Subject: Robot vacuum cleaner for homes with pets

Hello,

We sell floor-care appliances and need a robot vacuum cleaner for flats and houses with hard floors, rugs and pets. Our customers complain most about hair wound round brushes and about robots that get stuck under furniture. We plan 500,000 a year, at a factory cost of no more than 80 dollars each.

It has to pass under furniture 105 mm off the floor. The body may be 375 mm across, soft bristles not counted, and weigh 3.7 kg empty. It should turn round in narrow places and lift with one hand. We want a cleaned path of at least 150 mm, dirt taken from skirting boards, and room for 0.4 litre (0.2 kg) of dirt.

It drives at 0.3 m/s and runs 90 minutes on a hard floor, drawing no more than 17 W on average. It should cross door sills of 15 mm, stop at stairs and notice furniture. Please keep to our 14.4 V battery class.

It must work with our present dock. The dock touches two flat contacts on the underside, each 15 mm wide and 20 mm long, 89 mm apart between centres, 121 mm ahead of the body's centre and 11.5 mm above the floor. It supplies 19 to 24 V at up to 1.25 A and sends a 38 kHz infrared beacon. A full charge should take no more than two and a half hours.

Owners must be able to rinse the dirt container under a tap, and to clear hair from whatever turns against the floor without tools. With the container out, a 12 mm finger must not reach a running fan. Wheels and other wearing units should be replaceable by a repair shop with one screwdriver.

How you make it, and who supplies it, is up to you.

Regards,
Product management, floor care

The designer's answer:

**What the rooms ask**

The finished robot weighs 3.28 kg, so full it weighs (3.28 + 0.2) × 9.81 = 34 N. That is the carrying load. The other cases are a sill, a jammed roller and a knock at 0.3 m/s.

**Fitting it into a flat disc**

1. *Round body, 340 mm across, 92.5 mm high.* A square body at the 375 mm limit sweeps a radius of 265 mm when it turns. The round one sweeps 181 mm, because its wheel axis lies 11 mm behind the centre.

2. *Rows from front to rear: caster, battery, cleaning head, dirt bin.* A bin above the head is the alternative. Over the head's 208 × 98 mm, 0.4 litre is 20 mm deep. With two 2 mm walls the robot grows to about 116 mm, over the limit. Behind the head, the bin has about 95 cm² × 59 mm = 0.56 litre gross.

**Keeping the floor under it**

3. *Each wheel on a trailing arm.* Rigid wheels lose grip when the belly rides on a sill. A vertical slide can jam when a sill pushes the wheel rearward. The arm is 63 mm long and lets the tyre drop 23 mm below the driving floor. The motor sits in the arm's pivot barrel, so it turns with the arm but takes no swinging room. The barrel's bearings lie at 89 and 124 mm from the centre line, on both sides of the tyre's middle at 117 mm.

4. *Wheel spring.* It is estimated at 20 to 24 N with the arm up. Its lever is 25.5 mm and the tyre's is 62 mm, so 22 × 25.5 / 62 = 9 N reaches the floor. This should stay below the wheel's share of the weight, or the body rises; it needs testing.

5. *Wheel drive, 64.3:1.* The tyre slips at about 0.4 N m. The motor then gives 0.4 / (64.3 × 0.94⁴) = 0.008 N m, 16 % of stall. Its 9,500 rpm gives 9,500 / 64.3 = 148 rpm unloaded, enough for the 80 rpm that 0.3 m/s needs. The bridge's current limit holds a jam to 0.62 N m, or 47 N at the last teeth.

**Hair, dirt and air**

6. *Two counter-rotating rubber rollers, 170 mm long.* A bristle brush gives hair more to wind into. The vane tips pass 0.6 mm apart and lift dirt between them. Each sheath is TPU over foam on a steel shaft.

7. *One motor for both rollers.* Two motors would cost more, and the cost aim decides against them. Gears meshing directly at the 30 mm roller spacing would reach about 15.7 mm from their axes, past the 14.7 mm vanes. Two small idlers bridge the gap and reverse the second roller. At 6.04:1 and 0.05 N m, the motor gives 0.05 / (6.04 × 0.94²) = 0.0094 N m, 19 % of stall.

8. *The head hangs on four parallel links.* On one hinge 25 mm ahead of the front roller, 9 mm of drop at the rear roller gives only 4 mm at the front. The links keep both level over 9 mm. A light spring carries part of the weight. A silicone bellows joins head and bin without a rubbing seal.

9. *A side brush with three soft arms* reaches about 44 mm past the rim. At 25.3:1 and 0.05 N m its motor gives 0.0024 N m, 13 % of stall. A screw would ask the owner for a tool, so the hub snaps onto a split peg. It should come off at about 25 N, an estimate.

10. *The blower stays in the robot.* A fan in the bin would put a motor and contacts under the tap. The full-bin light beam crosses a clear snout, so the bin carries no wiring. The 41 mm impeller at 15,000 rpm has a tip speed of 32 m/s. That limits it to 1.2 × 32² = 1.2 kPa; about 1 kPa is hoped for. The grille's openings pass a circle of only 7.8 mm. The outlet is about 14 × 13 mm and would let a 12 mm finger in from the empty bin bay. A 1.4 mm bar therefore splits it into slots of about (14 − 1.4) / 2 = 6.3 mm.

**Energy, senses and leads**

11. *Four lithium-ion cells, 14.4 V × 1.8 Ah = 25.9 Wh.* Hard floor takes 5.2 W for the blower, 4.3 for the rollers, 2.8 for the wheels, 1.2 for the side brush and 1.5 for electronics: 15 W, or 22.5 Wh in 90 minutes. Full charge is 16.8 V, below the dock's 19 V, so a step-down charger suffices.

12. *Infrared sensors instead of a camera*, again for cost. The front cliff sensors look down 147 mm ahead of the centre; the trailing caster touches 118 mm ahead. The robot has 29 mm, or 0.1 s, to stop.

13. *The bumper senses and barely cushions.* The knock carries 0.5 × 3.48 × 0.3² = 0.16 J, and 4 mm of spring travel takes roughly a tenth. Six proximity sensors therefore slow the robot first.

14. *One main board, one plug per module.* Leads need slack at the arms, head and bumper, which isn't in the model yet.

**How the pieces are made**

At 500,000 a year, tools pay for themselves.

- Chassis, shells, housings, arms and bin: injection-moulded PC-ABS, with draft and near-even walls. Screws form their own threads.
- Gears: moulded acetal and PA6, gated at the hub. Unlike plastics mesh everywhere except between the two idlers.
- Centre panel, buttons, lens, snout and bin door: moulded PC. Faceplate: painted ABS.
- Tyres: TPU moulded over the hubs. Roller sheaths: TPU moulded round cores. Brush arms: TPE moulded over their tufts.
- Head links, bearing blocks, caster cup, latch and bin catch: moulded acetal. Impeller: glass-filled PA6.
- Springs: coiled steel wire. Foam: sawn or die-cut.
- Duct and door seal: pressed silicone and EPDM.
- Bumper window: die-cut PC sheet. Contacts: stamped, nickel-plated brass.
- Pins and shafts: cropped stainless wire. Wheel axles and caster stem: cold-headed steel.
- Bought: brushed motors, battery, filter, sensors, switches, bronze bushes, speaker, connectors, screws.

**Order of assembly and service**

1. Fit caster, sensors, contacts and harness to the chassis, then the board.
2. Fit the top with its handle and buttons, then the faceplate.
3. Turn the robot over. Offer up the bumper, drop in its springs and screw on its strip.
4. Screw in wheel modules, side drive, head and blower.
5. Add battery, bottom cover and side brush; slide the bin home.

The owner unlatches the guard and tilts the rollers out, and pulls the side brush off its peg. With the brush off, a repair shop removes five cover screws and three for a wheel module.

**Against the brief**

- Width, 375 mm: met, 340 mm, or 347 mm over a soft brush arm. Height, 105 mm: met, 92.5 mm. Getting stuck under lower furniture: the beacon lens, as high as the top, should trip the bumper first; to be tested.
- Mass, 3.7 kg: met, 3.28 kg.
- Skirting boards: reached by the side brush, on the right side only; pick-up to be tested.
- Path, 150 mm: met, 170 mm. Dirt, 0.4 litre: not shown. Only 95 cm² × 29 mm = 0.28 litre lies below the inlet's lower edge; if filling tests fall short, the inlet must move up.
- Speed, 0.3 m/s: met by the motor's speed in decision 5.
- 90 minutes and 17 W on hard floor: met by calculation, at 15 W on estimated loads, to be measured. Deep carpet takes about 30 W and cuts the run to some 45 minutes.
- Charge, 2.5 hours: 1.8 Ah at 1.1 A is 98 minutes; the final taper is to be tested.
- Sills, 15 mm: missed on a square edge. The caster's axle is only 12 mm up, and roller radius plus trail already fill its cup. Ramped sills, helped by 45° ribs on the head, are to be tested. The caster needs a roller well over 15 mm in radius, in a wider cup; the size that climbs is to be worked out. The belly is only 11.5 mm up, so its sloped front meets the edge first and must lift the nose 15 − 11.5 = 3.5 mm; that is to be tested too. The lifted head hangs only 92.5 − 85 = 7.5 mm up; how its ribs raise the body is to be worked out.
- Battery class: met, 14.4 V. Dock contacts: met at 15 mm wide, 89 mm apart, 121 mm ahead and 11.5 mm up. Their bends leave 17.6 of the 20 mm flat; the buyer must say if that suffices. Beacon homing, stairs and furniture: to be tested.
- Rinsing: met, as the bin has no wiring. One-hand lifting: the handle leaves about 50 mm for the hand; the strength of its 3.6 mm pegs is to be worked out.
- Clearing hair without tools: met at the rollers and the side brush, missed at the wheels, which the owner can't take off. The side brush and the caster's roller snap out, with forces to be tested. Freeing the wheels by hand would take a new module; may the repair shop clear them? The buyer must say.
- Finger safety: met. The fan's inlet passes 7.8 mm and its outlet about 6.3 mm, both too narrow for a 12 mm finger.
- Repair with one screwdriver: met. The cover, wheel modules, head, blower, side drive and caster are all held by 2.9 mm screws. The battery lifts out under the cover. A 2.2 mm screw has a smaller cross and would take a second driver.
- Cost, 80 dollars: not costed; parts, tools and assembly must be priced before release. Brushed motors, the shared roller motor, thread-forming screws and simple sensors serve it.
- Weak spots: the two rollers together press on the floor with only about 1 N, an estimate; if pick-up falls short, a weaker head spring must leave them more weight. The last wheel pinion's root stress at 47 N is to be worked out, and its life under repeated jams also needs testing.

**A caster too small**

The larger caster and its cup aren't in the model that follows. They hold up its release, as they alter moulds, and so do the buyer's answers on the dock contacts and the wheels.

design.py (build123d, millimetres) builds the pieces and their assembly, and ends with product, the parts list, where each made piece names the folder of its shop programs. Its other words: bodies: what moves as one, the first standing still; joins: how the copies of a body hold; joints: a tree, each at 0 in the pose drawn; stops: copies that meet at the end of a range; loops: pins that close a linkage; couples: gears, screws, belts and cables; followers: pushed along until they touch; springs: their two ends; cables: drawn only; order: each copy with the way it comes from, and how far; show: about six seconds of the product at work; bends: pressed aside as the other moves; limbs: a latch, tab or flap that bends as part of its piece; yearly: how many are made in a year; spec: the ratings, loads, sizes and flows of such a product; drives: what moves each axis; tools: tool points with their payload. Part 1 of 4:

FILE: design.py
"""Z = 0 is the robot's top and +z points to its underside; -y is its front, +x its right side."""
import functools
import math

from build123d import *


# ---- Moulding and fastening
WALL = 2
DRAFT = 0.6  # degrees, on every wall over FLAT_WALL high
FLAT_WALL = 3
LEAD_IN = 0.3
RUN = 0.25  # running clearance of moulded pieces
TIGHT = 0.04  # interference of press fits
FAR = 250  # beyond every piece
BIG_SCREW, BIG_PILOT, BIG_CLEAR, BIG_BOSS = 2.9, 2.3, 3.2, 7
SMALL_SCREW, SMALL_PILOT, SMALL_CLEAR, SMALL_BOSS = 2.2, 1.7, 2.5, 5
SLIM_BOSS = 5.6  # for a big screw where room is short
SOCKET_D, SOCKET_H = 10.6, 10  # a module's hollow foot, which is piloted on a boss of the chassis
PIN_D, PIN_GRIP, PIN_PLAY = 2, 0.02, 0.15  # gear and hinge pins: their knurl holds them, so the hole is barely tight
GLUE_LINE = 0.1

# ---- Body
FLOOR_Z = 92.5  # the floor on which it drives
BELLY_Z, BELLY_R = 81, 145
BODY_R, RIM_Z, SHOULDER_Z, SHOULDER_R, CROWN_Z = 165, 68, 13, 155, 4
SHELL_Z, SHELL_WALL, SHELL_FRONT_R, SHELL_START_Y = 6.5, 2.8, 153, 10
FACE_R, FACE_BEVEL_R, PANEL_R = 149.3, 136, 99.5
FACE_LUGS = [(112, 50), (112, -50), (20, 120), (20, -120)]  # on the right, mirrored to the left
LUG_W, LUG_T, LUG_BARB, LUG_BEAM = 5, 2, 0.6, 22
PANEL_SCREWS = [(-66, -14), (66, -14), (-45, 58), (45, 58)]
SHELL_SCREWS = [(-62, -104), (62, -104), (-110, 84), (116, 84)]
SHELL_SEAT_Z, PANEL_SEAT_Z = 12, 8.1
HANDLE_R, HANDLE_T, HANDLE_Y, HANDLE_PEG_D, HANDLE_OPEN = 77.5, 6, -24, 3.6, 90
BUTTONS = [(0, 34), (-36, 13), (36, 13)]  # x, diameter
PUSH_W, PUSH_T, PUSH_PLAY, TACT_H, TACT_TRAVEL = 6, 2, 0.35, 5, 0.3  # the buttons' blades and their switches
BAY_RIBS, KEEL_X, KEEL_W, KEEL_H, KEEL_END = range(-45, 100, 14), 25, 2, 2.8, 157  # the middle rib stands taller and runs in a groove of the bin's roof
SCOOP_Y0, SCOOP_Y1, DISH_W, DISH_Y, DISH_DEPTH = -60, -70.5, 30, -85.5, 2  # the panel's finger scoop, and the dish in which it runs on under the handle
SHELL_POSTS, SHELL_POST_D = [(-27, -13), (27, -13), (-33, -60), (33, -60), (0, 22)], 4  # they prop the top on the deck, the first four through the board
BUTTON_LAMPS, STATUS_LAMPS, LAMP_D = [(0, -8), (0, 8)], [(x, -34) for x in (-27, -9, 9, 27)], 5  # lights under the middle button, and behind the panel's smoked skin

# ---- Bumper
BUMPER_R, BUMPER_WALL, BUMPER_TRAVEL = 170, 2.6, 4
BUMPER_YAW, BUMPER_FLOAT = 1, 2.5  # struck on one side, it swings about the other side's finger, and its end comes in by this much; 0.5 degrees trips a switch
BUMPER_SET, BUMPER_ARC, BUMPER_END_R, BUMPER_END_Y = 3.2, 75, 80, 4.5  # the main arc's centre lies behind the body's, and the ends curl in
BUMPER_SHOULDER_Z, BUMPER_CROWN_R = 16, 159
STRIP_Z, STRIP_T, STRIP_R = 66.3, 2.7, 160.8
STRIP_SCREW_R, STRIP_SCREW_ANGLES, STRIP_END_SCREW = 166.2, (8, 23.5, 43, 58), (165.7, -13)  # angles from the nose
RUNNER_R, RUNNER_END_X, RUNNER_T = 157.5, 155, 1.5  # four ribs under the crown carry the bumper's weight and slide on the chassis's rim
WINDOW_Z, WINDOW_H, WINDOW_END_Y, WINDOW_R, WINDOW_T = 32, 26, -50, 169.5, 1
EYE_ANGLES, EYE_W, EYE_H = (16, 34, 52), 10, 12  # proximity sensors; the pair of docking receivers stands at the nose between them
BEACON_Y, BEACON_D, BEACON_SEAT_Z, BEACON_FLAT = -156, 20, 6, 2.8
PUSHER_X, PUSHER_Y, PUSHER_W, PUSHER_T = 68, -135, 8, 3  # the strip's fingers on the return springs
PUSHER_FLOAT, PUSHER_RAMP = 1.2, 4.3  # a finger is guided on its outer flank only, so the one that gives carries no side load and has no friction
BUMP_SPRING_D, BUMP_SPRING_L, BUMP_SPRING_FREE, BUMP_SPRING_Z = 5.6, 17, 19.2, 62.9  # free, it lies loose in its pocket until the finger's ramp cocks it
FLAG_X, FLAG_Y, BUMP_SWITCH_W, BUMP_SWITCH_GAP = 83, -123, 10, 6  # bump switches

# ---- Chassis
CHASSIS_R, CHASSIS_WALL, DECK_Z, DECK_UNDER = 159.5, 3, 19, 22
NOSE_Y, PLATFORM_Z, HUMP_Z = -81, 64, 14
BAY_LEFT, BAY_RIGHT, BAY_FRONT = -59.8, 99.5, 72
BATTERY_W, BATTERY_T, BATTERY_Y, BATTERY_H = 87, 45, -57.8, 56.3
BOARD_X, BOARD_Y0, BOARD_Y1, BOARD_Z, BOARD_T = 80, -97, 12, 15, 1.6
BOARD_SCREWS = [(x, y) for x in (-74, 74) for y in (-74, 6)] + [(-18, -8), (18, -8)]
BOARD_POSTS, BOARD_POST_HOLE = SHELL_POSTS[:4], SHELL_POST_D + 0.8
SOCKET_PITCH, SOCKET_DEPTH, SOCKET_T = 2, 8, 4.5  # JST PH headers with their plugs
SOCKETS = {"left wheel": (-66, -52, 90, 8, False), "right wheel": (66, -52, 90, 8, False), "head": (54, -51, 90, 10, False),
           "blower": (-54, 8, 180, 2, True), "side brush": (56, -72, 0, 2, False), "speaker": (-73, -93, 0, 2, True), "homing": (18.5, -93, 0, 4, True),
           "left sensors": (-38, -93, 0, 10, True), "right sensors": (38, -93, 0, 10, True), "dock": (-12, -93, 0, 2, True),
           "beacon": (6, -93, 0, 3, True)}  # x, y, turn, poles, lying on the board's top; the modules' plugs stand through the deck
SOCKET_NAMES = {2: "Two-way socket", 3: "Three-way socket", 4: "Four-way socket", 8: "Eight-way socket", 10: "Ten-way socket"}
BLOWER_PLUG_AT, BLOWER_PLUG = (-123, 77), (8, 5)  # the blower plugs into the deck beside it, where a finger reaches
SENSOR_PLUG = (6, 3.5, 4)  # each optical sensor has its own keyed socket; drawn with the plug in
BLADES_Y, BLADES_W, BLADES_T, BLADES_H = -68, 20, 7, 12
SPEAKER_AT, SPEAKER_D, SPEAKER_H = (-93, -100), 28, 5

# ---- Underside
COVER_FRONT_R, COVER_WALL, COVER_EDGE_Z = 160.5, 2.4, 69.3
COVER_SCREWS = [(-58.5, -89.5, 77), (58.5, -89.5, 77), (-144.5, 41, 73.5), (144.5, 41, 73.5), (-123, 94.5, 70.5)]  # x, y, seat
HEAD_OPENING = [(-102.5, -21), (103, -21), (103, 64.5), (-88, 64.5), (-88, 69), (-109.5, 69), (-109.5, 51), (-102.5, 51)]
WHEEL_OPENING = [(106.5, -34), (129, -34), (129.5, -28), (145, -28), (145, 25.5), (137.5, 26.5), (133.5, 49), (106.5, 49)]  # its step lies 2 clear of the arm's swing
BIN_OPENING = [(-73, 79.5), (-60.2, 79.5), (-60.2, 82.4), (-40, 82.4), (-40, 76.4), (99, 76.4), (106, 100), (121, 134), (121, 180), (-80, 180), (-61, 137), (-73, 131.5)]
RIDGE_X0, RIDGE_X1, RIDGE_Y0, RIDGE_Y1, RIDGE_H = -85.5, 13.5, 65, 76, 4
GRIP_Y, GRIP_W, GRIP_L, DIAMOND_X, DIAMOND_Y = -82.5, 50, 31, 7.4, 10.4
LABELS = [(-49.5, 137, 31, 10), (-28, 77, 8, 3)]  # recesses: y, width, length, corner
DIMPLE_X, DIMPLE_Y = 112, 73
PAD_X, PAD_Y, PAD_W, PAD_L, PAD_T, PAD_LEG, PAD_BEND = 44.5, -121.3, 15, 20, 0.4, 9, 0.8
PAD_FOOT, PAD_HOLE = 6, 13.2
EDGE_BREAK, PAD_RAMP = 1.2, 2.5  # the cover's bevels: round the head and the caster, and behind each pad
CLIFFS = [(152.5, 15.5), (159.3, 69)]  # radius, angle from the nose
CLIFF_L, CLIFF_W, CLIFF_TOP, CLIFF_SHANK_L, CLIFF_SHANK_W = 28, 8, 73.5, 22, 5
CASTER_Y, CASTER_WELL_D, CASTER_WELL_Z, CASTER_SOCKET_Z = -128, 48, 50, 36
CASTER_BUSH_D, COLLAR_Z, BUSH_SCREW_R = 9.8, CASTER_WELL_Z + WALL, 11
CUP_D, CUP_Z, TRAIL, CASTER_TURN = 45, 65.5, 10.5, 194
CASTER_D, CASTER_L, CASTER_AXLE_D, CASTER_AXLE_L, STEM_D = 24, 21, 3, 28, 5
CASTER_THROAT = 2.85  # the axle snaps through it into its seats

# ---- Side brush
BRUSH_AT, BRUSH_TURN, DISH_R, DISH_Z = (114, -83), 19, 46, 76.5
HUB_D, HUB_Z, HUB_H = 27, 76.6, 9.5
BRUSH_SLOPE, TUFT_SLOPE, BRUSH_ARM_W, BRUSH_ARM_R, BRUSH_TIP_R = 27, 8, 5.4, 41, 74
SIDE_MODULE, SIDE_TEETH, SIDE_WAY = 0.5, [(12, 28), (12, 34), (12, 46)], 211  # driver, driven
SIDE_CASE_H, SIDE_OUT_R, SIDE_MOTOR_R = 8.4, 15.5, 14
SIDE_EARS = [(42, -14.5), (16, 18.1)]

# ---- Wheel modules
WHEEL_D, TYRE_X, TYRE_W, RIM_D, TREAD, BLOCKS = 72, 108.5, 16.5, 63, 1.6, 20
PIVOT_Y, PIVOT_Z, ARM_L, ARM_DROP, ARM_SWING = -51.5, 48, 63, 30, 23
ARM_X, ARM_W, ARM_END_R, ARM_NOSE_R = 126, 15, 18.5, 12.4
ARM_FLOOR, PIN_FLOOR, LID_SEAT = 3, 0.8, 2.8  # the gear pins bottom in the floor and stand in bossed seats of the lid
WHEEL_MODULE, WHEEL_TEETH = 0.7, [(12, 28), (12, 33), (12, 38), (12, 38)]  # driver, driven
LAYER_A, LAYER_B = (3.2, 7.1), (7.8, 12.8)  # the two planes of gears, from the arm's inner face
LID_SCREWS = [(11, 9.3), (42, 11), (62, -16.8)]
LID_BEVEL_L, LID_BEVEL_DEPTH = 8, 1.3  # the lid's nose is bevelled, so that it swings clear of the side cliff sensor's tower
BARREL_D, BARREL_END_D, BARREL_L = 33, 32, 43.5
CAP_HOOK_W, CAP_HOOK_ZS, TONGUE_W, TONGUE_L = 5, (-41, -38.9), 8.6, 19  # two tongues in the barrel's end, with windows for the cap's hooks
BULKHEADS, PIVOT_PLAY = [(88, 90.5), (104.5, 107), (122.5, 125)], 0.3  # the barrel turns, greased, in the first and the last, and clears the middle one
INNER_BORE_Y, OUTER_BORE_Y = PIVOT_Y + PIVOT_PLAY / 2, PIVOT_Y - PIVOT_PLAY / 2  # each is set off against the spring's load, so that the arm lies square when its play is taken up
HORN_R, HORN_D, HORN_W, WHEEL_SPRING_X, WHEEL_SPRING_D, ANCHOR_Y, ANCHOR_D = 26, 4.4, 16, 133, 8, 42, 5.5
HORN_LIP, HORN_LIP_T = 1.2, 2.4  # a lip at the horn's end keeps the spring's hook on it
WHEEL_FEET = [(96, -75.3), (114, 54.6), (129, 54.6)]
AXLE_D, BUSH_D, BUSH_L, AXLE_HEX = 4, 8, 8, 5
AXLE_TIP_D = 3.6  # the axle steps down behind its bush, so that the gear's knurl passes through it

# ---- Cleaning head, drawn lifted
ROLLER_YS, ROLLER_Z, ROLLER_X0, ROLLER_L = (7, 37), 71, -87.3, 170
SHEATH_D, SHEATH_BORE, VANE_R, CHAMBER_R, SHAFT_D = 24.4, 21.6, 14.7, 15.7, 6
CAP_L, FOAM_L, BLOCK_W = 9, 70, 10
HEAD_X, CASE_X, CHAMBER_X, HEAD_RIM_Z, HEAD_DROP = 96.5, 84, -89.5, 79.8, 9
HEAD_MODULE, HEAD_TEETH, IDLER_TEETH = 0.7, [(10, 38), (17, 27)], 16
PIN_BOSS_D, PIN_BOSS_H = 4.6, 1.6  # seats of the gear pins on the case's floor, which reach into the gears
HEAD_SCREWS = [(-12.5, 71), (45, 54)]  # y, z
LINK_Y0, LINK_Y1, LINK_ZS, LINK_RISE, LINK_W, LINK_T, POST_D, LINK_PIN_D = -18, 22, (40, 58), 4, 8, 3.6, 5, 3
FRAME_X, FRAME_Y0, FRAME_Y1, FRAME_WALL, FRAME_Z = 104, -28, 70, 3, 74
FRAME_FEET = [(-62, -32.5), (62, -32.5), (-99, 74.3), (108.3, 69.5)]
MOUTH_X, MOUTH_Z, MOUTH_W, MOUTH_H, SPIGOT_Y = 20, 42, 86, 16, 46.4
GATE_XS, GATE_Z, GATE_PEG, BEAM_Y, SNOUT_Y = (-36.5, 76.5), MOUTH_Z + 13, (4, 7), 74.6, 72.9  # full-bin light gate: its beam crosses the bin's clear snout at the mouth's height
HEAD_SPRING_AT, HEAD_SPRING_D, HEAD_SPRING_ZS = (MOUTH_X, 3), 5, (24, 47)  # in line with the duct and the head's centre of mass, so that both ends press on the floor alike
SPRING_TIE_W, HOOK_ROOM = 16, 0.8  # the frame's strap to the spring's bar, and the room for the hook between bar and deck
PIEZO_AT = (5, 26)
GUARD_Z, GUARD_UNDER, GUARD_FACE, GUARD_HINGE, GUARD_OPEN = 80, 82.8, 85, (-15.5, 78), 80
GUARD_TEETH, GUARD_LUGS = [-68 + 21 * k for k in range(8)], [-84.8 + 18.5 * k for k in range(9)]
LATCH_X, LATCH_Y, LATCH_W, LATCH_Z, LATCH_ROOT = -93.4, 58.5, 6, 54, (-1.5, 0.8)
LATCH_SCREW, LATCH_OPEN, LEDGE_T = (LATCH_Y, LATCH_Z + 4), 6, 1.4

# ---- Blower
FAN_Y, FAN_Z, FAN_D, FAN_EYE_D, FAN_BLADES = 101, 52, 41, 26, 9
INLET_X, SCROLL_X, SCROLL_OUTLET_Y = -61.75, -78.75, 132
GRILLE_BARS, GRILLE_BAR_W, GRILLE_HUB_D = 6, 1.4, 6  # they keep a finger off the impeller when the bin is out
FAN_FEET, FAN_FOOT_Z = [(SCROLL_X - 6, y) for y in (80.5, 121.5)], DECK_UNDER + SOCKET_H

# ---- Bin
BIN_Z, BIN_FRONT, BIN_LEFT, BIN_RIGHT, BIN_STEP_X, BIN_OUT = 16.7, 77, -59.5, 83, -39.3, 100
FILTER_Y0, FILTER_Y1, FILTER_Z0, FILTER_Z1, FILTER_T = 86, 131, 28, 76, 17
DOOR_HINGE, DOOR_BEAD_D, DOOR_X0, DOOR_X1, DOOR_OPEN = (79.2, 78.8), 4.4, -35.2, 94, 90
DOOR_TAB_Y, DOOR_TAB_W, DOOR_TAB_Z = 105, 12, 53
NICHE_W, NICHE_DEPTH, NICHE_Z = 18, 8, 59.5  # a fingertip gets behind the door's tab here
SKIRT_GAP, SKIRT_T, SEAL_Z, SEAL_H, SEAL_LIP, SEAL_SQUEEZE = 4.4, 1.4, 63.5, 2.6, 0.9, 0.3  # the door's skirt carries a lip that wipes the bin's walls
CATCH_Z, CATCH_SCREWS, KEEPER_Y = 23, [(89, 120), (89, 128.5)], 104
KEEPER_RAKE, CATCH_OPEN, TAB_OPEN = 0.14, 5, 6  # the keeper's face follows the hook's arc, so a pull on the bin can't lift the catch
BIN_END, WING_END = 43.5, 54  # degrees from the tail

# ---- Bought motors: can diameter, can length, shaft diameter, shaft length, boss diameter, screw spacing, thread, boss height
MOTOR_385 = (27.7, 37.8, 2.3, 9, 10, 16, 2.5, 2)
MOTOR_365 = (27.7, 32.6, 2.3, 12, 10, 16, 2.5, 2)
MOTOR_370 = (24.4, 30.8, 2, 5.5, 6.4, 17, 2, 1.6)
SIDES = (1, -1)


# ======== Sketches and drafted features

def polar(r, angle, at=(0, 0)):
    return at[0] + r * math.cos(math.radians(angle)), at[1] + r * math.sin(math.radians(angle))


def bearing(a, b):
    return math.degrees(math.atan2(b[1] - a[1], b[0] - a[0]))


def meet(a, ra, b, rb, side=1):
    """The point ra from a and rb from b."""
    d = math.dist(a, b)
    return polar(ra, bearing(a, b) + side * math.degrees(math.acos((ra ** 2 + d ** 2 - rb ** 2) / (2 * ra * d))), a)


def on_rim(r, angle):
    """A place on the front rim, with its -y pointing outward; angle counts from the nose toward the right."""
    return Rot(0, 0, angle) * Pos(0, -r)


def rect(x0, x1, y0, y1, r=0):
    with BuildSketch(mode=Mode.PRIVATE) as s:
        with Locations(((x0 + x1) / 2, (y0 + y1) / 2)):
            RectangleRounded(abs(x1 - x0), abs(y1 - y0), r) if r else Rectangle(abs(x1 - x0), abs(y1 - y0))
    return s.sketch


def plate(w, h, at=(0, 0), r=0):
    return rect(at[0] - w / 2, at[0] + w / 2, at[1] - h / 2, at[1] + h / 2, r)


def disc(d, at=(0, 0)):
    with BuildSketch(mode=Mode.PRIVATE) as s:
        with Locations(tuple(at[:2])):
            Circle(d / 2)
    return s.sketch


def discs(d, places):
    return [disc(d, at) for at in places]


def oval(w, h, at=(0, 0)):
    with BuildSketch(mode=Mode.PRIVATE) as s:
        with Locations(at):
            SlotOverall(w, h)
    return s.sketch


def outline(*points, r=0):
    """A closed outline of lines; a point given as [x, y] is the middle of an arc between its neighbours."""
    ring = [*points, points[0]]
    edges = [Edge.make_three_point_arc(a, tuple(b), ring[k + 2]) if isinstance(b, list) else Edge.make_line(a, b) for k, (a, b) in enumerate(zip(ring, ring[1:])) if not isinstance(a, list)]
    face = Face(Wire(edges))
    face = face.fillet_2d(r, face.vertices()) if r else face
    return Sketch([face if face.normal_at().Z > 0 else -face])


def sector(r0, r1, a0, a1):
    mid = (a0 + a1) / 2
    return outline(polar(r0, a0), polar(r1, a0), list(polar(r1, mid)), polar(r1, a1), polar(r0, a1), list(polar(r0, mid)))


def wrap(circles, grow=0):
    """The belt line round circles (centre, radius), which are listed anticlockwise."""
    circles = [(c, r + grow) for c, r in circles]
    ways = [bearing(a, b) - math.degrees(math.acos((ra - rb) / math.dist(a, b))) for (a, ra), (b, rb) in zip(circles, circles[1:] + circles[:1])]
    points = []
    for k, (c, r) in enumerate(circles):
        sweep = (ways[k] - ways[k - 1]) % 360
        points += [polar(r, ways[k - 1], c), list(polar(r, ways[k - 1] + sweep / 2, c)), polar(r, ways[k], c)]
    return outline(*points)


def hull(points):
    """The outermost of the points, anticlockwise."""
    return [a for a in sorted(points, key=lambda q: bearing([sum(v) / len(points) for v in zip(*points)], q))
            if any(all((b[0] - a[0]) * (c[1] - a[1]) >= (b[1] - a[1]) * (c[0] - a[0]) - 1e-6 for c in points) for b in points if b != a)]


def spot(place, x=0, y=0, z=0):
    return [round(v, 3) for v in (place * Pos(x, y, z)).position]


def regular(across, corners):
    with BuildSketch(mode=Mode.PRIVATE) as s:
        RegularPolygon(across / 2, corners, major_radius=False)
    return s.sketch


def handed(points, side):
    return [(side * p[0], *p[1:]) for p in points]


def prism(profiles, z0, z1, taper=None, on=Plane.XY):
    """Extrudes the profiles from z0 to z1 along the normal of a plane, narrowing toward z1 by the draft."""
    taper = (DRAFT if abs(z1 - z0) > FLAT_WALL + 0.01 else 0) if taper is None else taper
    way, solids = math.copysign(1, z1 - z0), []
    for profile in profiles if isinstance(profiles, list) else [profiles]:
        for face in profile.faces():
            solid = Solid.extrude(face.moved(Pos(0, 0, z0)), (0, 0, z1 - z0))
            if taper:
                walls = [f for f in solid.faces() if abs(f.normal_at().Z) < 0.5]
                solid = solid.draft(walls, Plane((0, 0, z0), z_dir=(0, 0, way)), taper)
            solids.append(solid.moved(on.location))
    return solids


def pad(profiles, z0, z1, taper=None, on=Plane.XY):
    add(prism(profiles, z0, z1, taper, on))


def pocket(profiles, z0, z1, taper=None, on=Plane.XY):
    add(prism(profiles, z0, z1, taper, on), mode=Mode.SUBTRACT)


def holes(d, places, z0, z1, on=Plane.XY):
    pocket(discs(d, places), z0, z1, 0, on)


def turned(*points, at=(0, 0), arc=360):
    """Revolves an outline of (radius, z) about an upright axis."""
    with BuildPart(mode=Mode.PRIVATE) as p:
        with BuildSketch(Plane.XZ):
            add(outline(*points))
        revolve(axis=Axis.Z, revolution_arc=arc)
    return p.solid().moved(Pos(*at[:2]))


def bores(d, places, mouth, end, on=Plane.XY, grip=None):
    """Holes for pins and shafts, with a lead-in at the mouth; a deep one is drafted down to the length that grips."""
    way, r = math.copysign(1, end - mouth), d / 2
    wide = r + lean(abs(end - mouth) - grip) if grip else r
    seat = [(r, end - way * grip)] if grip else []
    add([turned((0, mouth), (wide + LEAD_IN, mouth), (wide, mouth + way * LEAD_IN), *seat, (r, end), (0, end), at=at).moved(on.location) for at in places], mode=Mode.SUBTRACT)


def slab(profile, x0, x1, z):
    """A profile in (y, z) between x0 and x1, whose two faces are drafted away from the level z."""
    plan = rect(x0, x1, -FAR, FAR)
    reach = min(FLOOR_Z, abs(x1 - x0) * 40)
    return prism(profile, x0, x1, 0, ALONG_X)[0] & prism(plan, z, z + reach)[0].fuse(*prism(plan, z, z - reach))


def lean(height):
    return height * math.tan(math.radians(DRAFT))


def bosses(places, z0, z1, d=BIG_BOSS, pilot=BIG_PILOT, depth=9):
    """Screw bosses from z0 to z1, with a pilot hole and its lead-in."""
    way = math.copysign(1, z0 - z1)
    pad(discs(d, places), z0, z1)
    add([turned((0, z1), (pilot / 2 + 0.3, z1), (pilot / 2, z1 + way * 0.4), (pilot / 2, z1 + way * depth), (0, z1 + way * depth), at=at) for at in places], mode=Mode.SUBTRACT)


def feet(places, z):
    """Hollow feet that drop over the chassis's bosses and take the screws."""
    pad(discs(SOCKET_D, places), z, z + SOCKET_H + WALL)
    pocket(discs(BIG_BOSS + 0.4, places), z, z + SOCKET_H)
    holes(BIG_CLEAR, places, z, z + SOCKET_H + WALL)


ALONG_X = Plane.YZ  # sketches in (y, z)
ALONG_X_UP = Plane.ZX  # for a piece drawn in (y, z): sketches in the robot's (x, y)
ALONG_Y = Plane.XZ  # sketches in (x, z); its normal is -y


# ======== Top

def shell_room(wall):
    """All that lies more than wall inside the top shell's skin."""
    return turned((0, SHELL_Z + wall), (SHOULDER_R - 3, SHELL_Z + wall), (SHOULDER_R - 1, CROWN_Z + wall * 1.3), (BODY_R - lean(RIM_Z - SHOULDER_Z) - wall * 1.1, SHOULDER_Z + wall / 2),
                  (BODY_R - wall * 1.1, RIM_Z), (0, RIM_Z))


def shell_openings():
    """Where the rear wall is absent: behind the bumper, and at the bin with its catch."""
    front = prism(rect(-FAR, FAR, -FAR, SHELL_START_Y + lean(RIM_Z)), RIM_Z, SHELL_Z + SHELL_WALL)
    wing = polar(BODY_R + 5, 90 - WING_END - 0.6)
    bay = prism(outline((-66.5, 100), (100, wing[1] - 12), (wing[0] - 16, wing[1] - 12), wing, (wing[0], FAR), (-66.5, FAR)), RIM_Z, BIN_Z - 0.3)
    return front + bay


def beacon_notch():
    return oval(BEACON_D + 7, BEACON_D + 5, (0, BEACON_Y + BUMPER_TRAVEL))


def make_top_shell():
    under = SHELL_Z + SHELL_WALL
    with BuildPart() as p:
        add(turned((0, SHELL_Z), (FACE_R + 0.4, SHELL_Z), (FACE_R + 0.6, CROWN_Z), (SHOULDER_R, CROWN_Z), [161, 7.3], (BODY_R - lean(RIM_Z - SHOULDER_Z), SHOULDER_Z), (BODY_R, RIM_Z), (0, RIM_Z)))
        add([shell_room(SHELL_WALL), *shell_openings()], mode=Mode.SUBTRACT)
        # the front half is a flat deck, over which the bumper's lip slides
        pocket(rect(-FAR, FAR, -FAR, SHELL_START_Y + lean(under)), 0, SHELL_Z, 0)
        pocket([rect(-FAR, FAR, -FAR, SHELL_START_Y + lean(under)) - oval(2 * SHELL_FRONT_R + 2, 2 * SHELL_FRONT_R), beacon_notch()], SHELL_Z, under)
        pocket([outline(*handed([(SHELL_FRONT_R + 1, -30), (FACE_R + 1.5, -4), (FACE_R + 1.5, SHELL_START_Y), (BODY_R, SHELL_START_Y), (BODY_R, -30)], s)) for s in SIDES], SHELL_Z, under)  # room for its curled ends
        ribs = [rect(x - 0.7, x + 0.7, BAY_FRONT + 9, math.sqrt((SHOULDER_R - 4) ** 2 - x * x)) for x in BAY_RIBS if x != KEEL_X]
        pad(rect(BAY_RIBS[0] - 5, BAY_RIBS[-1] + 5, BAY_FRONT + 8, BAY_FRONT + 9.4) + ribs, under, BIN_Z - 0.3)
        half = KEEL_W / 2 + lean(BIN_Z - under)
        pad(outline((KEEL_X - half, BAY_FRONT + 7), (KEEL_X + half, BAY_FRONT + 7), (KEEL_X + half, KEEL_END - 4), (KEEL_X + 0.55, KEEL_END), (KEEL_X - 0.55, KEEL_END), (KEEL_X - half, KEEL_END - 4)), under, BIN_Z + KEEL_H - 0.5)
        pad(discs(SHELL_POST_D, SHELL_POSTS), under, DECK_Z - 0.1)
        pad(rect(-DISH_W / 2 - WALL, DISH_W / 2 + WALL, DISH_Y - WALL, SCOOP_Y1 + WALL, 5), under, SHELL_Z + DISH_DEPTH + WALL)
        pocket(rect(-DISH_W / 2, DISH_W / 2, DISH_Y, SCOOP_Y1, 3), SHELL_Z, SHELL_Z + DISH_DEPTH, 35)
        holes(LAMP_D, BUTTON_LAMPS + STATUS_LAMPS, SHELL_Z, under)
        pad(discs(SOCKET_D, SHELL_SCREWS), under, SHELL_SEAT_Z)
        pocket(discs(BIG_BOSS, SHELL_SCREWS), SHELL_Z, SHELL_SEAT_Z - WALL)
        holes(BIG_CLEAR, SHELL_SCREWS, SHELL_Z, SHELL_SEAT_Z)
        # each lug of the faceplate snaps behind a beam between two slots
        pocket([rect(s * (x + a), s * (x + b), y - LUG_BEAM / 2, y + LUG_BEAM / 2) for x, y in FACE_LUGS for s in SIDES for a, b in ((-LUG_T - 0.2, 0.1), (1.4, 2.8))], SHELL_Z, under)
        holes(SMALL_CLEAR, PANEL_SCREWS, SHELL_Z, under)
        holes(SMALL_BOSS, PANEL_SCREWS, PANEL_SEAT_Z, under)
        pocket([plate(PUSH_T + 2 * RUN, PUSH_W + 2 * RUN, (x, 0)) for x, d in BUTTONS], SHELL_Z, under)  # guides of the buttons
    return p.part


def make_faceplate():
    skin = 2.3
    with BuildPart() as p:
        add(turned((PANEL_R + 0.6, SHELL_Z), (PANEL_R + 0.7, 0.6), (FACE_BEVEL_R, 1.4), (FACE_R, CROWN_Z), (FACE_R, SHELL_Z), (FACE_R - 1.4, SHELL_Z), (FACE_R - 1.4, CROWN_Z + skin - 0.5),
                   (FACE_BEVEL_R, 1.4 + skin), (PANEL_R + 2.2, 0.6 + skin), (PANEL_R + 2, SHELL_Z)))
        pocket(beacon_notch(), 0, SHELL_Z, 0)
        catch = SHELL_Z + SHELL_WALL + 0.1
        for x, y in FACE_LUGS:
            lug = outline((x - LUG_T, 2.4), (x + 0.8, 2.4), (x + 0.75, SHELL_Z), (x, SHELL_Z), (x, catch), (x + LUG_BARB, catch), (x + LUG_BARB, catch + 0.3), (x - 0.3, catch + 1.6), (x - LUG_T + 0.1, catch + 1.6))
            pad([lug, lug.mirror(Plane.YZ)], -y - LUG_W / 2, LUG_W / 2 - y, 0, ALONG_Y)
    return p.part


def handle_plan(grow=0):
    """The bow; its ends run straight into the knuckles."""
    x0, y1 = handle_knuckle()[0], HANDLE_Y - 16
    x1 = math.sqrt(HANDLE_R ** 2 - y1 ** 2) - 0.5
    relief = outline((-x1, y1), (x1, y1), (x0, HANDLE_Y - 4), (x0, 0), (-x0, 0), (-x0, HANDLE_Y - 4))
    bow = (disc(2 * (PANEL_R - 0.3 + grow)) - disc(2 * (HANDLE_R - grow))) & rect(-FAR, FAR, -FAR, HANDLE_Y)
    return bow if grow else bow - relief


def panel_plan(inset=0):
    edge = HANDLE_Y + HANDLE_T / 2 + 0.2 + inset
    return (disc(2 * (PANEL_R - inset)) & rect(-FAR, FAR, edge, FAR)) + disc(2 * (HANDLE_R - 0.4 - inset))


def handle_knuckle():
    """The x range of the handle's knuckle."""
    return math.sqrt(HANDLE_R ** 2 - (HANDLE_Y + HANDLE_T / 2) ** 2) + 0.3, math.sqrt((PANEL_R - 0.3) ** 2 - (HANDLE_Y - HANDLE_T / 2) ** 2)


def scoop(sunk=0):
    """What lies over the slope of the panel's finger scoop."""
    foot = SHELL_Z - 1 + sunk
    side = outline((SCOOP_Y0, sunk), (SCOOP_Y1, foot), (SCOOP_Y1, 2 * SHELL_Z), (-PANEL_R, 2 * SHELL_Z), (-PANEL_R, -1), (SCOOP_Y0, -1))
    return prism(side, -PANEL_R, PANEL_R, 0, ALONG_X)


def make_centre_panel():
    x0 = handle_knuckle()[0]
    with BuildPart() as p:
        pad(panel_plan(), SHELL_Z, 0)
        add([prism(panel_plan(WALL), SHELL_Z, SHELL_WALL)[0].cut(*scoop(SHELL_WALL + 0.1)), *scoop()], mode=Mode.SUBTRACT)
        holes(LAMP_D, STATUS_LAMPS, SHELL_WALL, 1.2)
        bosses(PANEL_SCREWS, SHELL_WALL, SHELL_Z, SMALL_BOSS, SMALL_PILOT, 5.4)
        pocket([disc(d + 2 * RUN, (x, 0)) for x, d in BUTTONS], 0, SHELL_WALL)
        for s in SIDES:  # bearings of the handle's pegs, closed by the top shell
            pad(rect(s * (x0 - 7), s * (x0 - 3), HANDLE_Y - 3.4, HANDLE_Y + 3.4), SHELL_WALL, SHELL_Z)
            pocket(disc(HANDLE_PEG_D + RUN, (HANDLE_Y, HANDLE_T / 2)) + plate(HANDLE_PEG_D + RUN, HANDLE_T, (HANDLE_Y, HANDLE_T)), s * (x0 - 7.5), s * (x0 + 2), 0, ALONG_X)
    return p.part


def make_handle():
    x0, x1 = handle_knuckle()
    axis = (HANDLE_Y, HANDLE_T / 2)
    with BuildPart() as p:
        pad(handle_plan(), HANDLE_T / 2, 0)
        pad(handle_plan(), HANDLE_T / 2, HANDLE_T)
        for s in SIDES:
            pad(disc(HANDLE_T, axis), s * x0, s * x1, 0, ALONG_X)
            pad(disc(HANDLE_PEG_D, axis), s * (x0 + 2), s * (x0 - 6.5), 0, ALONG_X)
        pocket(handle_plan(-2.6) & rect(-FAR, FAR, -FAR, HANDLE_Y - 12), HANDLE_T, 2.6)
        pocket([plate(x1 - x0 - 7, 7, (s * ((x0 + x1) / 2 - 0.8), HANDLE_Y - 6.5), 1) for s in SIDES], HANDLE_T, 2.6)
        pocket(rect(-DISH_W / 2, DISH_W / 2, -HANDLE_R - 6, SCOOP_Y1), HANDLE_T, 2.6)  # a fingertip hooks under here
    return p.part


def button(d):
    flange, back = SHELL_WALL + 0.1, SHELL_WALL + 1.3
    with BuildPart() as p:
        add(turned((0, 0.3), (d / 2 - 0.5, 0.3), (d / 2, 0.8), (d / 2, flange), (d / 2 + 1.2, flange), (d / 2 + 1.2, back), (d / 2 - 1.5, back), (d / 2 - 1.5, WALL + 0.3),
                   (0, WALL + 0.3)))
        pad(plate(PUSH_T, PUSH_W), WALL + 0.3, BOARD_Z - TACT_H - PUSH_PLAY)
    return p.part


def make_clean_button():
    return button(BUTTONS[0][1])


def make_small_button():
    return button(BUTTONS[1][1])


# ======== Bumper

NOSE_CENTRE = (0, BUMPER_SET)


def nose_disc(r):
    return disc(2 * (r + BUMPER_SET), NOSE_CENTRE)


def nose_point(r, angle):
    return polar(r + BUMPER_SET, 270 + angle, NOSE_CENTRE)


def round_the_nose(*profile):
    """Sweeps an outline of (radius at the nose, z) along the bumper: a main arc, and ends that curl in."""
    shift, curl = BUMPER_R - BUMPER_END_R, 40
    moved = lambda by: [type(q)((q[0] + by, q[1])) for q in profile]
    main = turned(*moved(BUMPER_SET), arc=2 * BUMPER_ARC).rotate(Axis.Z, 270 - BUMPER_ARC).moved(Pos(*NOSE_CENTRE))
    ends = [turned(*moved(-shift), arc=curl).rotate(Axis.Z, 270 + s * BUMPER_ARC - curl * (s < 0)).moved(Pos(*nose_point(shift, s * BUMPER_ARC))) for s in SIDES]
    return main.fuse(*ends) & prism(rect(-FAR, FAR, -FAR, BUMPER_END_Y), STRIP_Z + STRIP_T, 0)[0]


def strip_screws():
    return [at for s in SIDES for at in [nose_point(STRIP_SCREW_R, s * a) for a in STRIP_SCREW_ANGLES] + handed([STRIP_END_SCREW], s)]


def window_band(grow, r):
    """The window's outline, seen from the side, outside radius r."""
    band = prism(oval(2 * FAR, WINDOW_H + 2 * grow, (WINDOW_END_Y + grow - FAR, WINDOW_Z)), -FAR, FAR, 0, ALONG_X)[0]
    return band.cut(*prism(nose_disc(r), 0, RIM_Z, 0))


def window_eyes():
    """Openings behind the window, each along the axis that is nearest to its sensor's line of sight."""
    eyes = []
    for angle in (0, *EYE_ANGLES):
        for s in SIDES if angle else (1,):
            x, y = polar(BUMPER_R - BUMPER_WALL, 270 + s * angle)
            if angle < 45:
                eyes += prism(plate(EYE_W + 2, EYE_H + 4, (x, WINDOW_Z - 3), 2), -y + 12, -y - 8, on=ALONG_Y)
            else:
                eyes += prism(plate(EYE_W + 2, EYE_H + 4, (y, WINDOW_Z - 3), 2), x + s * 12, x - s * 8, on=ALONG_X)
    inside = prism(nose_disc(BUMPER_R - BUMPER_WALL - 1), 0, RIM_Z, 0)
    return [eye.cut(*inside) for eye in eyes]


def bumper_room(wall):
    """What lies behind the bumper's wall and under its lip."""
    top, lip = BUMPER_R - lean(STRIP_Z - BUMPER_SHOULDER_Z), SHELL_Z - 0.3
    return round_the_nose((FACE_R - 12, lip), (BUMPER_CROWN_R - 0.8, lip), [165.6 - wall * 0.77, 9 + wall * 0.62], (top - wall, BUMPER_SHOULDER_Z + 0.6), (BUMPER_R - wall, STRIP_Z), (FACE_R - 12, STRIP_Z))


def runners():
    """They run inward from two front bosses of the strip and from the two at its ends."""
    front = rect(-RUNNER_T / 2, RUNNER_T / 2, -RUNNER_R - BUMPER_SET, -STRIP_SCREW_R - BUMPER_SET)
    x, y = STRIP_END_SCREW
    return [rib for s in SIDES for rib in (Pos(*NOSE_CENTRE) * Rot(0, 0, s * STRIP_SCREW_ANGLES[1]) * front, rect(s * RUNNER_END_X, s * x, y - RUNNER_T / 2, y + RUNNER_T / 2))]


def make_bumper():
    top, beacon = BUMPER_R - lean(STRIP_Z - BUMPER_SHOULDER_Z), [(0, BEACON_Y)]
    with BuildPart() as p:
        add(round_the_nose((FACE_R - 4, CROWN_Z), (BUMPER_CROWN_R, CROWN_Z), [165.6, 9], (top, BUMPER_SHOULDER_Z), (BUMPER_R, STRIP_Z), (FACE_R - 4, STRIP_Z)))
        pad(discs(BEACON_D + 3, beacon), BUMPER_SHOULDER_Z - 2, CROWN_Z - 0.5)
        posts = [wrap([(at, 2.1), (polar(2, bearing(NOSE_CENTRE, at), at), 2.1)]) for at in strip_screws()]
        add(bumper_room(BUMPER_WALL).cut(*prism(posts, STRIP_Z, CROWN_Z, -DRAFT), *prism(runners(), DECK_Z, CROWN_Z, -DRAFT)), mode=Mode.SUBTRACT)  # it leaves the runners and the strip's bosses, which run into the wall
        pocket(oval(2 * FACE_R + 1.6 + 2 * BUMPER_FLOAT, 2 * FACE_R + 1.6, (0, -BUMPER_TRAVEL)) - disc(BEACON_D + 2.6, beacon[0]), CROWN_Z, SHELL_Z)
        bores(SMALL_PILOT, strip_screws(), STRIP_Z, STRIP_Z - 7)
        # seat of the beacon receiver
        pad(discs(BEACON_D + 1, beacon), BEACON_SEAT_Z, BEACON_SEAT_Z + WALL)
        bores(BEACON_D + GLUE_LINE, beacon, CROWN_Z - 0.5, BEACON_SEAT_Z)
        bores(7 + RUN, beacon, BEACON_SEAT_Z, BEACON_SEAT_Z + WALL)
        pad(rect(-3, 3, BEACON_Y + BEACON_FLAT + RUN / 2, BEACON_Y + 5), BEACON_SEAT_Z + 0.4, BEACON_SEAT_Z + WALL)  # key for its flat
        add([window_band(0.1, WINDOW_R - WINDOW_T), *window_eyes()], mode=Mode.SUBTRACT)
    return p.part


def make_bumper_window():
    with BuildPart() as p:
        add(window_band(0, WINDOW_R - WINDOW_T))
        add(prism(nose_disc(WINDOW_R), 0, RIM_Z, 0), mode=Mode.INTERSECT)
    return p.part


def cliff_places():
    return [on_rim(r, s * a) for r, a in CLIFFS for s in SIDES]


def make_bumper_strip():
    face = STRIP_Z + STRIP_T
    with BuildPart() as p:
        add(round_the_nose((FACE_R, STRIP_Z), (BUMPER_R, STRIP_Z), (BUMPER_R, face - 1), (BUMPER_R - 1, face), (FACE_R, face)))
        pocket(disc(2 * STRIP_R), STRIP_Z, face)
        for s in SIDES:
            tab = outline(*handed([(PUSHER_X - 6, -116), (PUSHER_X + 4, -116), (PUSHER_X + 4, -121), (FLAG_X + 4, -121), (FLAG_X + 4, -138), (PUSHER_X - 6, -151)], s))
            pad(tab, STRIP_Z, face - 0.5)
            seat, front = BUMP_SPRING_Z - BUMP_SPRING_D / 2, PUSHER_Y - PUSHER_T / 2
            pad(plate(PUSHER_W, PUSHER_T, (s * PUSHER_X, PUSHER_Y), 0.6), STRIP_Z, seat - PUSHER_RAMP)
            pocket(outline((front + PUSHER_T, seat), (front + PUSHER_T, seat - PUSHER_RAMP), (front + 0.7, seat - PUSHER_RAMP)), s * PUSHER_X - PUSHER_W, s * PUSHER_X + PUSHER_W, 0, ALONG_X)
            pad(plate(1.6, 4, (s * FLAG_X, FLAG_Y - 3.2)), STRIP_Z, PLATFORM_Z - 6)  # flag: 1.2 short of the beam at rest, 2.8 past it when pushed home
        for place in cliff_places():  # room round each cliff sensor, wherever the bumper is pushed
            ends = [spot(place, s * (CLIFF_L - CLIFF_W) / 2)[:2] for s in SIDES]
            pushed = [(x + dx, y - dy) for x, y in ends for dx in (-BUMPER_FLOAT, BUMPER_FLOAT) for dy in (0, BUMPER_TRAVEL)]
            pocket(wrap([(at, CLIFF_W / 2 + 0.6) for at in hull(pushed)]), STRIP_Z, face)
        holes(SMALL_CLEAR, strip_screws(), STRIP_Z, face)
        holes(4.6, strip_screws(), face - 1.5, face)
        holes(4, [polar(STRIP_R + 2.8, 270 + s * 40) for s in SIDES], face - 0.5, face)
    return p.part

def make_beacon_lens():
    r = BEACON_D / 2
    with BuildPart() as p:
        add(turned((0, 0), (r - 1, 0), (r - 0.1, 0.9), (r, BEACON_SEAT_Z - 3), (r, BEACON_SEAT_Z), (r - 1.6, BEACON_SEAT_Z), (r - 1.8, 1.6), (2, 1.6), (0.3, 2.8), (0, 2.8)))  # the cone turns the beam down to the receiver
        pad([Rot(0, 0, a) * rect(3.4, r - 1.4, -0.6, 0.6) for a in (90, 210, 330)], 1.6, BEACON_SEAT_Z - 1.6)  # these hold the receiver down
    return p.part


# ======== Underside

def belly(wall):
    """The body of revolution whose skin lies wall under the underside."""
    return turned((0, 50), (BODY_R - wall * 1.1, 50), (BODY_R - wall * 1.1, COVER_EDGE_Z - wall * 0.52), (BELLY_R - wall * 0.3, BELLY_Z - wall), (0, BELLY_Z - wall))


def cover_body(wall):
    """The same with the caster's nose, the dish of the side brush and the ridge."""
    nose = turned((0, 50), (38, 50), (38, 72 - wall * 1.1), (25.5 - wall * 0.3, BELLY_Z - wall), (0, BELLY_Z - wall), at=(0, CASTER_Y))
    nose &= prism(rect(wall - 26.5, 26.5 - wall, -FAR, CASTER_Y), 60, BELLY_Z, 2)[0]
    dish = turned((0, DISH_Z - wall), (20, DISH_Z - wall), [33, DISH_Z + 1.2 - wall], (DISH_R + 1, BELLY_Z + 0.3 - wall), (DISH_R + 1, FLOOR_Z), (0, FLOOR_Z), at=BRUSH_AT)
    inset = wall * 0.6
    ridge = prism(rect(RIDGE_X0 + inset, RIDGE_X1 - inset, RIDGE_Y0 + inset, RIDGE_Y1 - inset), BELLY_Z - wall, BELLY_Z + RIDGE_H - wall, 42)
    return belly(wall).fuse(nose, *ridge).cut(dish)


def make_bottom_cover():
    with BuildPart() as p:
        add(cover_body(0))
        add(cover_body(COVER_WALL), mode=Mode.SUBTRACT)
        pocket(disc(2 * FAR), 0, RIM_Z + 0.2, 0)
        nose = disc(75, (0, CASTER_Y)) & plate(54, 2 * FAR)
        front = rect(-FAR, FAR, -FAR, SHELL_START_Y) - disc(2 * COVER_FRONT_R) - nose
        openings = [outline(*HEAD_OPENING, r=1.5), outline(*BIN_OPENING), disc(CASTER_WELL_D, (0, CASTER_Y)), disc(2 * SIDE_OUT_R + 1, BRUSH_AT)]
        for s in SIDES:
            openings += [outline(*handed(WHEEL_OPENING, s), r=2), plate(PAD_W + 1, PAD_L + 1, (s * PAD_X, PAD_Y), 0.5)]
        pocket([front, *openings], RIM_Z, BELLY_Z + 0.5, 0)
        pocket([place * rect(-CLIFF_L / 2 - 1.5, CLIFF_L / 2 + 1.5, -15, CLIFF_W / 2 + 0.8, 4) for place in cliff_places()], RIM_Z, BELLY_Z, 0)
        pocket(rect(-FAR, FAR, -FAR, SHELL_START_Y), RIM_Z, COVER_EDGE_Z, 0)  # the bumper's strip slides beneath
        (x0, y0), (x1, y1) = HEAD_OPENING[0], HEAD_OPENING[2]
        pocket(rect(x0 - EDGE_BREAK, x1 + EDGE_BREAK, y0 - EDGE_BREAK, y1, 1.5 + EDGE_BREAK), BELLY_Z, BELLY_Z - EDGE_BREAK - 0.1, 45)
        pocket(disc(CASTER_WELL_D + EDGE_BREAK, (0, CASTER_Y)), BELLY_Z, BELLY_Z - EDGE_BREAK, 45)
        edge = PAD_Y + PAD_L / 2 + 0.5
        for s in SIDES:
            pocket(outline((edge - 1, BELLY_Z), (edge - 1, BELLY_Z - EDGE_BREAK), (edge + PAD_RAMP, BELLY_Z)), s * PAD_X - PAD_W / 2 - 0.5, s * PAD_X + PAD_W / 2 + 0.5, 0, ALONG_X)
        for x, y, seat in COVER_SCREWS:
            add(turned((0, seat - WALL), (5, seat - WALL), (7.4, BELLY_Z), (0, BELLY_Z), at=(x, y)) & belly(WALL / 2))
            add(turned((0, seat), (3.4, seat), (6, BELLY_Z), (0, BELLY_Z), at=(x, y)), mode=Mode.SUBTRACT)
        holes(BIG_CLEAR, COVER_SCREWS, RIM_Z, BELLY_Z)
        pocket([plate(w, l, (0, y), r) for y, w, l, r in LABELS], BELLY_Z, BELLY_Z - 0.3)
        pocket(discs(6.5, [(s * DIMPLE_X, DIMPLE_Y) for s in SIDES]), BELLY_Z, BELLY_Z - 0.7, 55)
        # the diamond pad
        field = plate(GRIP_W, GRIP_L, (0, GRIP_Y), 8)
        pocket(field, BELLY_Z, BELLY_Z - 0.7)
        a, b = DIAMOND_X / 2 - 1, DIAMOND_Y / 2 - 1.4
        diamond = outline((a, 0), (0, b), (-a, 0), (0, -b))
        places = [(i * DIAMOND_X / 2, GRIP_Y + j * DIAMOND_Y / 2) for i in range(-6, 7) for j in range(-2, 3) if (i + j) % 2 and abs(i) + abs(j) < 8]
        pad([Pos(*at) * diamond for at in places], BELLY_Z - 0.7, BELLY_Z + 0.1, 25)
    return p.part


def make_charging_pad():
    y, toe = PAD_L / 2, PAD_L / 2 + PAD_FOOT
    outer = [(toe, PAD_T - PAD_LEG), (y, PAD_T - PAD_LEG), (y, 0)]
    inner = [(toe, -PAD_LEG), (y - PAD_T, -PAD_LEG), (y - PAD_T, -PAD_T)]
    with BuildPart() as p:
        with BuildSketch(ALONG_X) as hat:
            add(outline(*outer, *handed(outer, -1)[::-1], *handed(inner, -1), *inner[::-1]))
            for radius, bends in ((PAD_BEND + PAD_T, (outer[2], inner[1])), (PAD_BEND, (outer[1], inner[2]))):
                fillet([v for v in hat.vertices() if any(math.dist((abs(v.X), v.Y), at) < 0.01 for at in bends)], radius)
        extrude(amount=PAD_W / 2, both=True)
        holes(SMALL_CLEAR, [(0, s * PAD_HOLE) for s in SIDES], -PAD_LEG, -PAD_LEG + PAD_T)
    return p.part


def pad_screws():
    return [(s * PAD_X, PAD_Y + k * PAD_HOLE) for s in SIDES for k in SIDES]


# ======== Chassis

def socket_plan(name, grow=0):
    x, y, turn, poles, lying = SOCKETS[name]
    return Pos(x, y) * Rot(0, 0, turn) * plate(SOCKET_PITCH * (poles + 1) + 2 * grow, SOCKET_T + 2 * grow, r=grow)


def side_place():
    return Pos(*BRUSH_AT, PLATFORM_Z) * Rot(0, 0, SIDE_WAY)


def on_side_drive(points):
    return [tuple((side_place() * Pos(*q)).position)[:2] for q in points]


HOMING = on_rim(CHASSIS_R - 1, 0)


def eye_places():
    return [on_rim(CHASSIS_R - 1, s * a) for a in EYE_ANGLES for s in SIDES]


def eye_notches():
    return prism([place * plate(EYE_W, 8) for place in [HOMING, *eye_places()]], DECK_Z, DECK_Z + EYE_H + 2)


# Ways of the wires: through the platform in (x, y), the wheel's fender in (y, z), the foot of the head frame's front wall in (x, z)
PAD_WIRE, BRUSH_WIRE, DROP_WIRE, HEAD_WIRE = (PAD_X - 6, PAD_Y + 14.5), (78.5, -86.6), (-30.2, 24), (51.5, 25.5)
DROP_WIRE_D, HEAD_NOTCH = 3.8, (9, 7)
RIM_WALLS = [(-15.4, 32), (140, 195.4)]


def make_chassis():
    under = PLATFORM_Z - CHASSIS_WALL
    towers = cliff_places()[2:]
    with BuildPart() as p:
        deck = disc(2 * CHASSIS_R) + [t * oval(CLIFF_L + 4, 10.6) for t in towers]
        bay = outline((BAY_LEFT, BAY_FRONT), (BAY_RIGHT, BAY_FRONT), (BAY_RIGHT, 110), (BAY_RIGHT + 6, 124), (BAY_RIGHT, FAR), (BAY_LEFT - 5, FAR), (BAY_LEFT - 5, 152), (BAY_LEFT, 137))  # its mouth is flared
        pad(deck - bay - sector(CHASSIS_R - 3, BODY_R, 88 - WING_END, 60), DECK_Z, DECK_UNDER)
        # hollow nose, side walls and the towers of the side cliff sensors
        pad(disc(2 * CHASSIS_R) & rect(-FAR, FAR, -FAR, NOSE_Y), DECK_UNDER, PLATFORM_Z)
        pad([sector(CHASSIS_R - CHASSIS_WALL, CHASSIS_R, *arc) for arc in RIM_WALLS], DECK_UNDER, STRIP_Z - 0.3)
        pad([t * oval(CLIFF_L + 4, 10.6) for t in towers] + [sector(CHASSIS_R - CHASSIS_WALL, CHASSIS_R, a, a + 3) for a in (-17.5, 194.5)], DECK_UNDER, PLATFORM_Z)
        pocket([disc(2 * (CHASSIS_R - CHASSIS_WALL)) & rect(-FAR, FAR, -FAR, NOSE_Y - CHASSIS_WALL), *[t * oval(CLIFF_L + 0.4, 7) for t in towers]], DECK_Z, under)
        add(eye_notches(), mode=Mode.SUBTRACT)
        pocket([c * plate(CLIFF_SHANK_L + 0.2, CLIFF_SHANK_W + 0.2, r=1) for c in cliff_places()], under, PLATFORM_Z)
        # humps over the wheels
        for s in SIDES:
            pad(outline(*handed([(84.5, NOSE_Y - CHASSIS_WALL), (109, NOSE_Y - CHASSIS_WALL), (141.5, -65.5), (141.5, 64.5), (84.5, 64.5)], s)), DECK_Z, HUMP_Z - WALL)
            pocket(outline(*handed([(87, NOSE_Y), (108.5, NOSE_Y), (139, -63.8), (139, 62), (87, 62)], s)), DECK_UNDER, HUMP_Z)
            pad([rect(s * 145.5, s * 148.5, -35, 41), rect(s * 115.5, s * 144.8, 62, 65)], DECK_UNDER, STRIP_Z - 0.3)  # well
            bosses(handed(WHEEL_FEET, s), HUMP_Z, HUMP_Z + SOCKET_H)
        # battery well
        w, y = BATTERY_W / 2 + 0.3, BATTERY_Y + BATTERY_T / 2 + 0.3
        pad(rect(-w - CHASSIS_WALL, w + CHASSIS_WALL, NOSE_Y - 1.5, y + CHASSIS_WALL) - rect(-w, w, NOSE_Y - 2, y), DECK_UNDER, PLATFORM_Z)
        # caster well and the socket of its bush
        caster = [(0, CASTER_Y)]
        pad(discs(CASTER_WELL_D + 5, caster), under, CASTER_WELL_Z - WALL)
        pad(disc(CASTER_WELL_D + 5, caster[0]) - disc(CASTER_WELL_D + 1, caster[0]), PLATFORM_Z, BELLY_Z - 5)
        pocket(discs(CASTER_WELL_D + 1, caster), PLATFORM_Z, CASTER_WELL_Z)
        screw_at = [polar(BUSH_SCREW_R, CASTER_TURN, caster[0])]
        pad(discs(CASTER_BUSH_D + 4.4, caster) + discs(SLIM_BOSS, screw_at), CASTER_WELL_Z - WALL, CASTER_SOCKET_Z + 2)
        pocket(discs(CASTER_BUSH_D + 0.2, caster), CASTER_WELL_Z, CASTER_SOCKET_Z + 2)
        bores(BIG_PILOT, screw_at, CASTER_WELL_Z, CASTER_WELL_Z - 9)
        for s in SIDES:
            # posts of the charging pads
            at = (s * PAD_X, PAD_Y)
            pad(plate(PAD_W, PAD_L - 2 * PAD_T - 0.2, at), PLATFORM_Z, BELLY_Z - 1.2)
            pad(plate(PAD_W - 1, PAD_L - 3, at), BELLY_Z - 1.2, BELLY_Z - PAD_T)
            pocket(plate(PAD_W - 3.6, PAD_L - 4.8, at, 1), under, BELLY_Z - 2.6)
            # guides of the bumper with their spring pockets, and the bump switches
            x, y0, floor = s * PUSHER_X, PUSHER_Y - PUSHER_T / 2, BUMP_SPRING_Z - BUMP_SPRING_D / 2 - 0.2
            y1 = PUSHER_Y + PUSHER_T / 2
            inner, outer = x - s * (PUSHER_W / 2 + PUSHER_FLOAT), x + s * (PUSHER_W / 2 + RUN)
            guide = rect(inner - s * WALL, outer + s * WALL, y0 - WALL, y1 + BUMPER_TRAVEL + WALL, 2) + rect(x - 5, x + 5, y1, y1 + BUMP_SPRING_L + WALL, 1)
            pad(guide, under, floor - WALL)
            pad(guide, PLATFORM_Z, STRIP_Z - 0.2)
            pocket(rect(x - 3.1, x + 3.1, y1, y1 + BUMP_SPRING_L), STRIP_Z, floor)
            pocket(rect(inner, outer, y0, y1 + BUMPER_TRAVEL), STRIP_Z, floor - WALL)
            pocket(plate(BUMP_SWITCH_W + 0.2, 11.2, (s * FLAG_X, FLAG_Y)), under, PLATFORM_Z)
            holes(4, handed([PAD_WIRE], s), under, PLATFORM_Z)
        bosses(pad_screws(), PLATFORM_Z, BELLY_Z - PAD_LEG, SMALL_BOSS, SMALL_PILOT, 7)
        # speaker seat, side brush motor
        pad(disc(SPEAKER_D + 3.6, SPEAKER_AT) - disc(SPEAKER_D + 3 * GLUE_LINE, SPEAKER_AT), PLATFORM_Z, PLATFORM_Z + 3)
        holes(SPEAKER_D - 4, [SPEAKER_AT], under, PLATFORM_Z)
        motor = on_side_drive(side_train()[:1])[0]
        pocket(disc(MOTOR_370[0] + 1, motor) + wrap([(motor, 2.2), (BRUSH_WIRE, 2.2)]), under, PLATFORM_Z)
        pad([disc(d, at) for d, at in zip((SLIM_BOSS, BIG_BOSS), on_side_drive(SIDE_EARS))], under, PLATFORM_Z - 7)  # the first clears the motor, the second runs into the rim
        bores(BIG_PILOT, on_side_drive(SIDE_EARS), PLATFORM_Z, PLATFORM_Z - 7)
        # right wall of the bin bay, which ends in the keeper of the bin's catch
        pad(outline((104, BAY_FRONT + 7), (106.4, BAY_FRONT + 7), (106.4, KEEPER_Y + 3.6), (BAY_RIGHT, KEEPER_Y + 3.6), (BAY_RIGHT, KEEPER_Y), (104, KEEPER_Y + 4.5 * KEEPER_RAKE)), DECK_UNDER, PLATFORM_Z - 4)
        # bosses: bottom cover, head, blower, board, top shell
        bosses(COVER_SCREWS[:2], PLATFORM_Z, COVER_SCREWS[0][2] - WALL)
        for tall in (COVER_SCREWS[2:4], COVER_SCREWS[4:]):
            bosses(tall, DECK_UNDER, tall[0][2] - WALL, 9)
            pocket(discs(5.2, tall), DECK_Z, tall[0][2] - 13)
        bosses(FRAME_FEET + FAN_FEET, DECK_UNDER, DECK_UNDER + SOCKET_H)
        bosses(BOARD_SCREWS, DECK_Z, BOARD_Z + BOARD_T, SMALL_BOSS, SMALL_PILOT, DECK_UNDER - BOARD_Z - BOARD_T)
        bosses(SHELL_SCREWS[2:], DECK_Z, SHELL_SEAT_Z, depth=8.5)
        bosses(SHELL_SCREWS[:2], under, SHELL_SEAT_Z, 9)
        pocket(discs(5.2, SHELL_SCREWS[:2]), PLATFORM_Z, SHELL_SEAT_Z + 11)
        # ways for the plugs and wires
        pocket([socket_plan(name, 2.5) for name, place in SOCKETS.items() if not place[4]] + [plate(BLADES_W + 2, BLADES_T + 2, (0, BLADES_Y), 1)], DECK_Z, DECK_UNDER)
        pocket(plate(BLOWER_PLUG[0] + 0.2, BLOWER_PLUG[1] + 0.2, BLOWER_PLUG_AT), DECK_Z, DECK_UNDER)
    return p.part
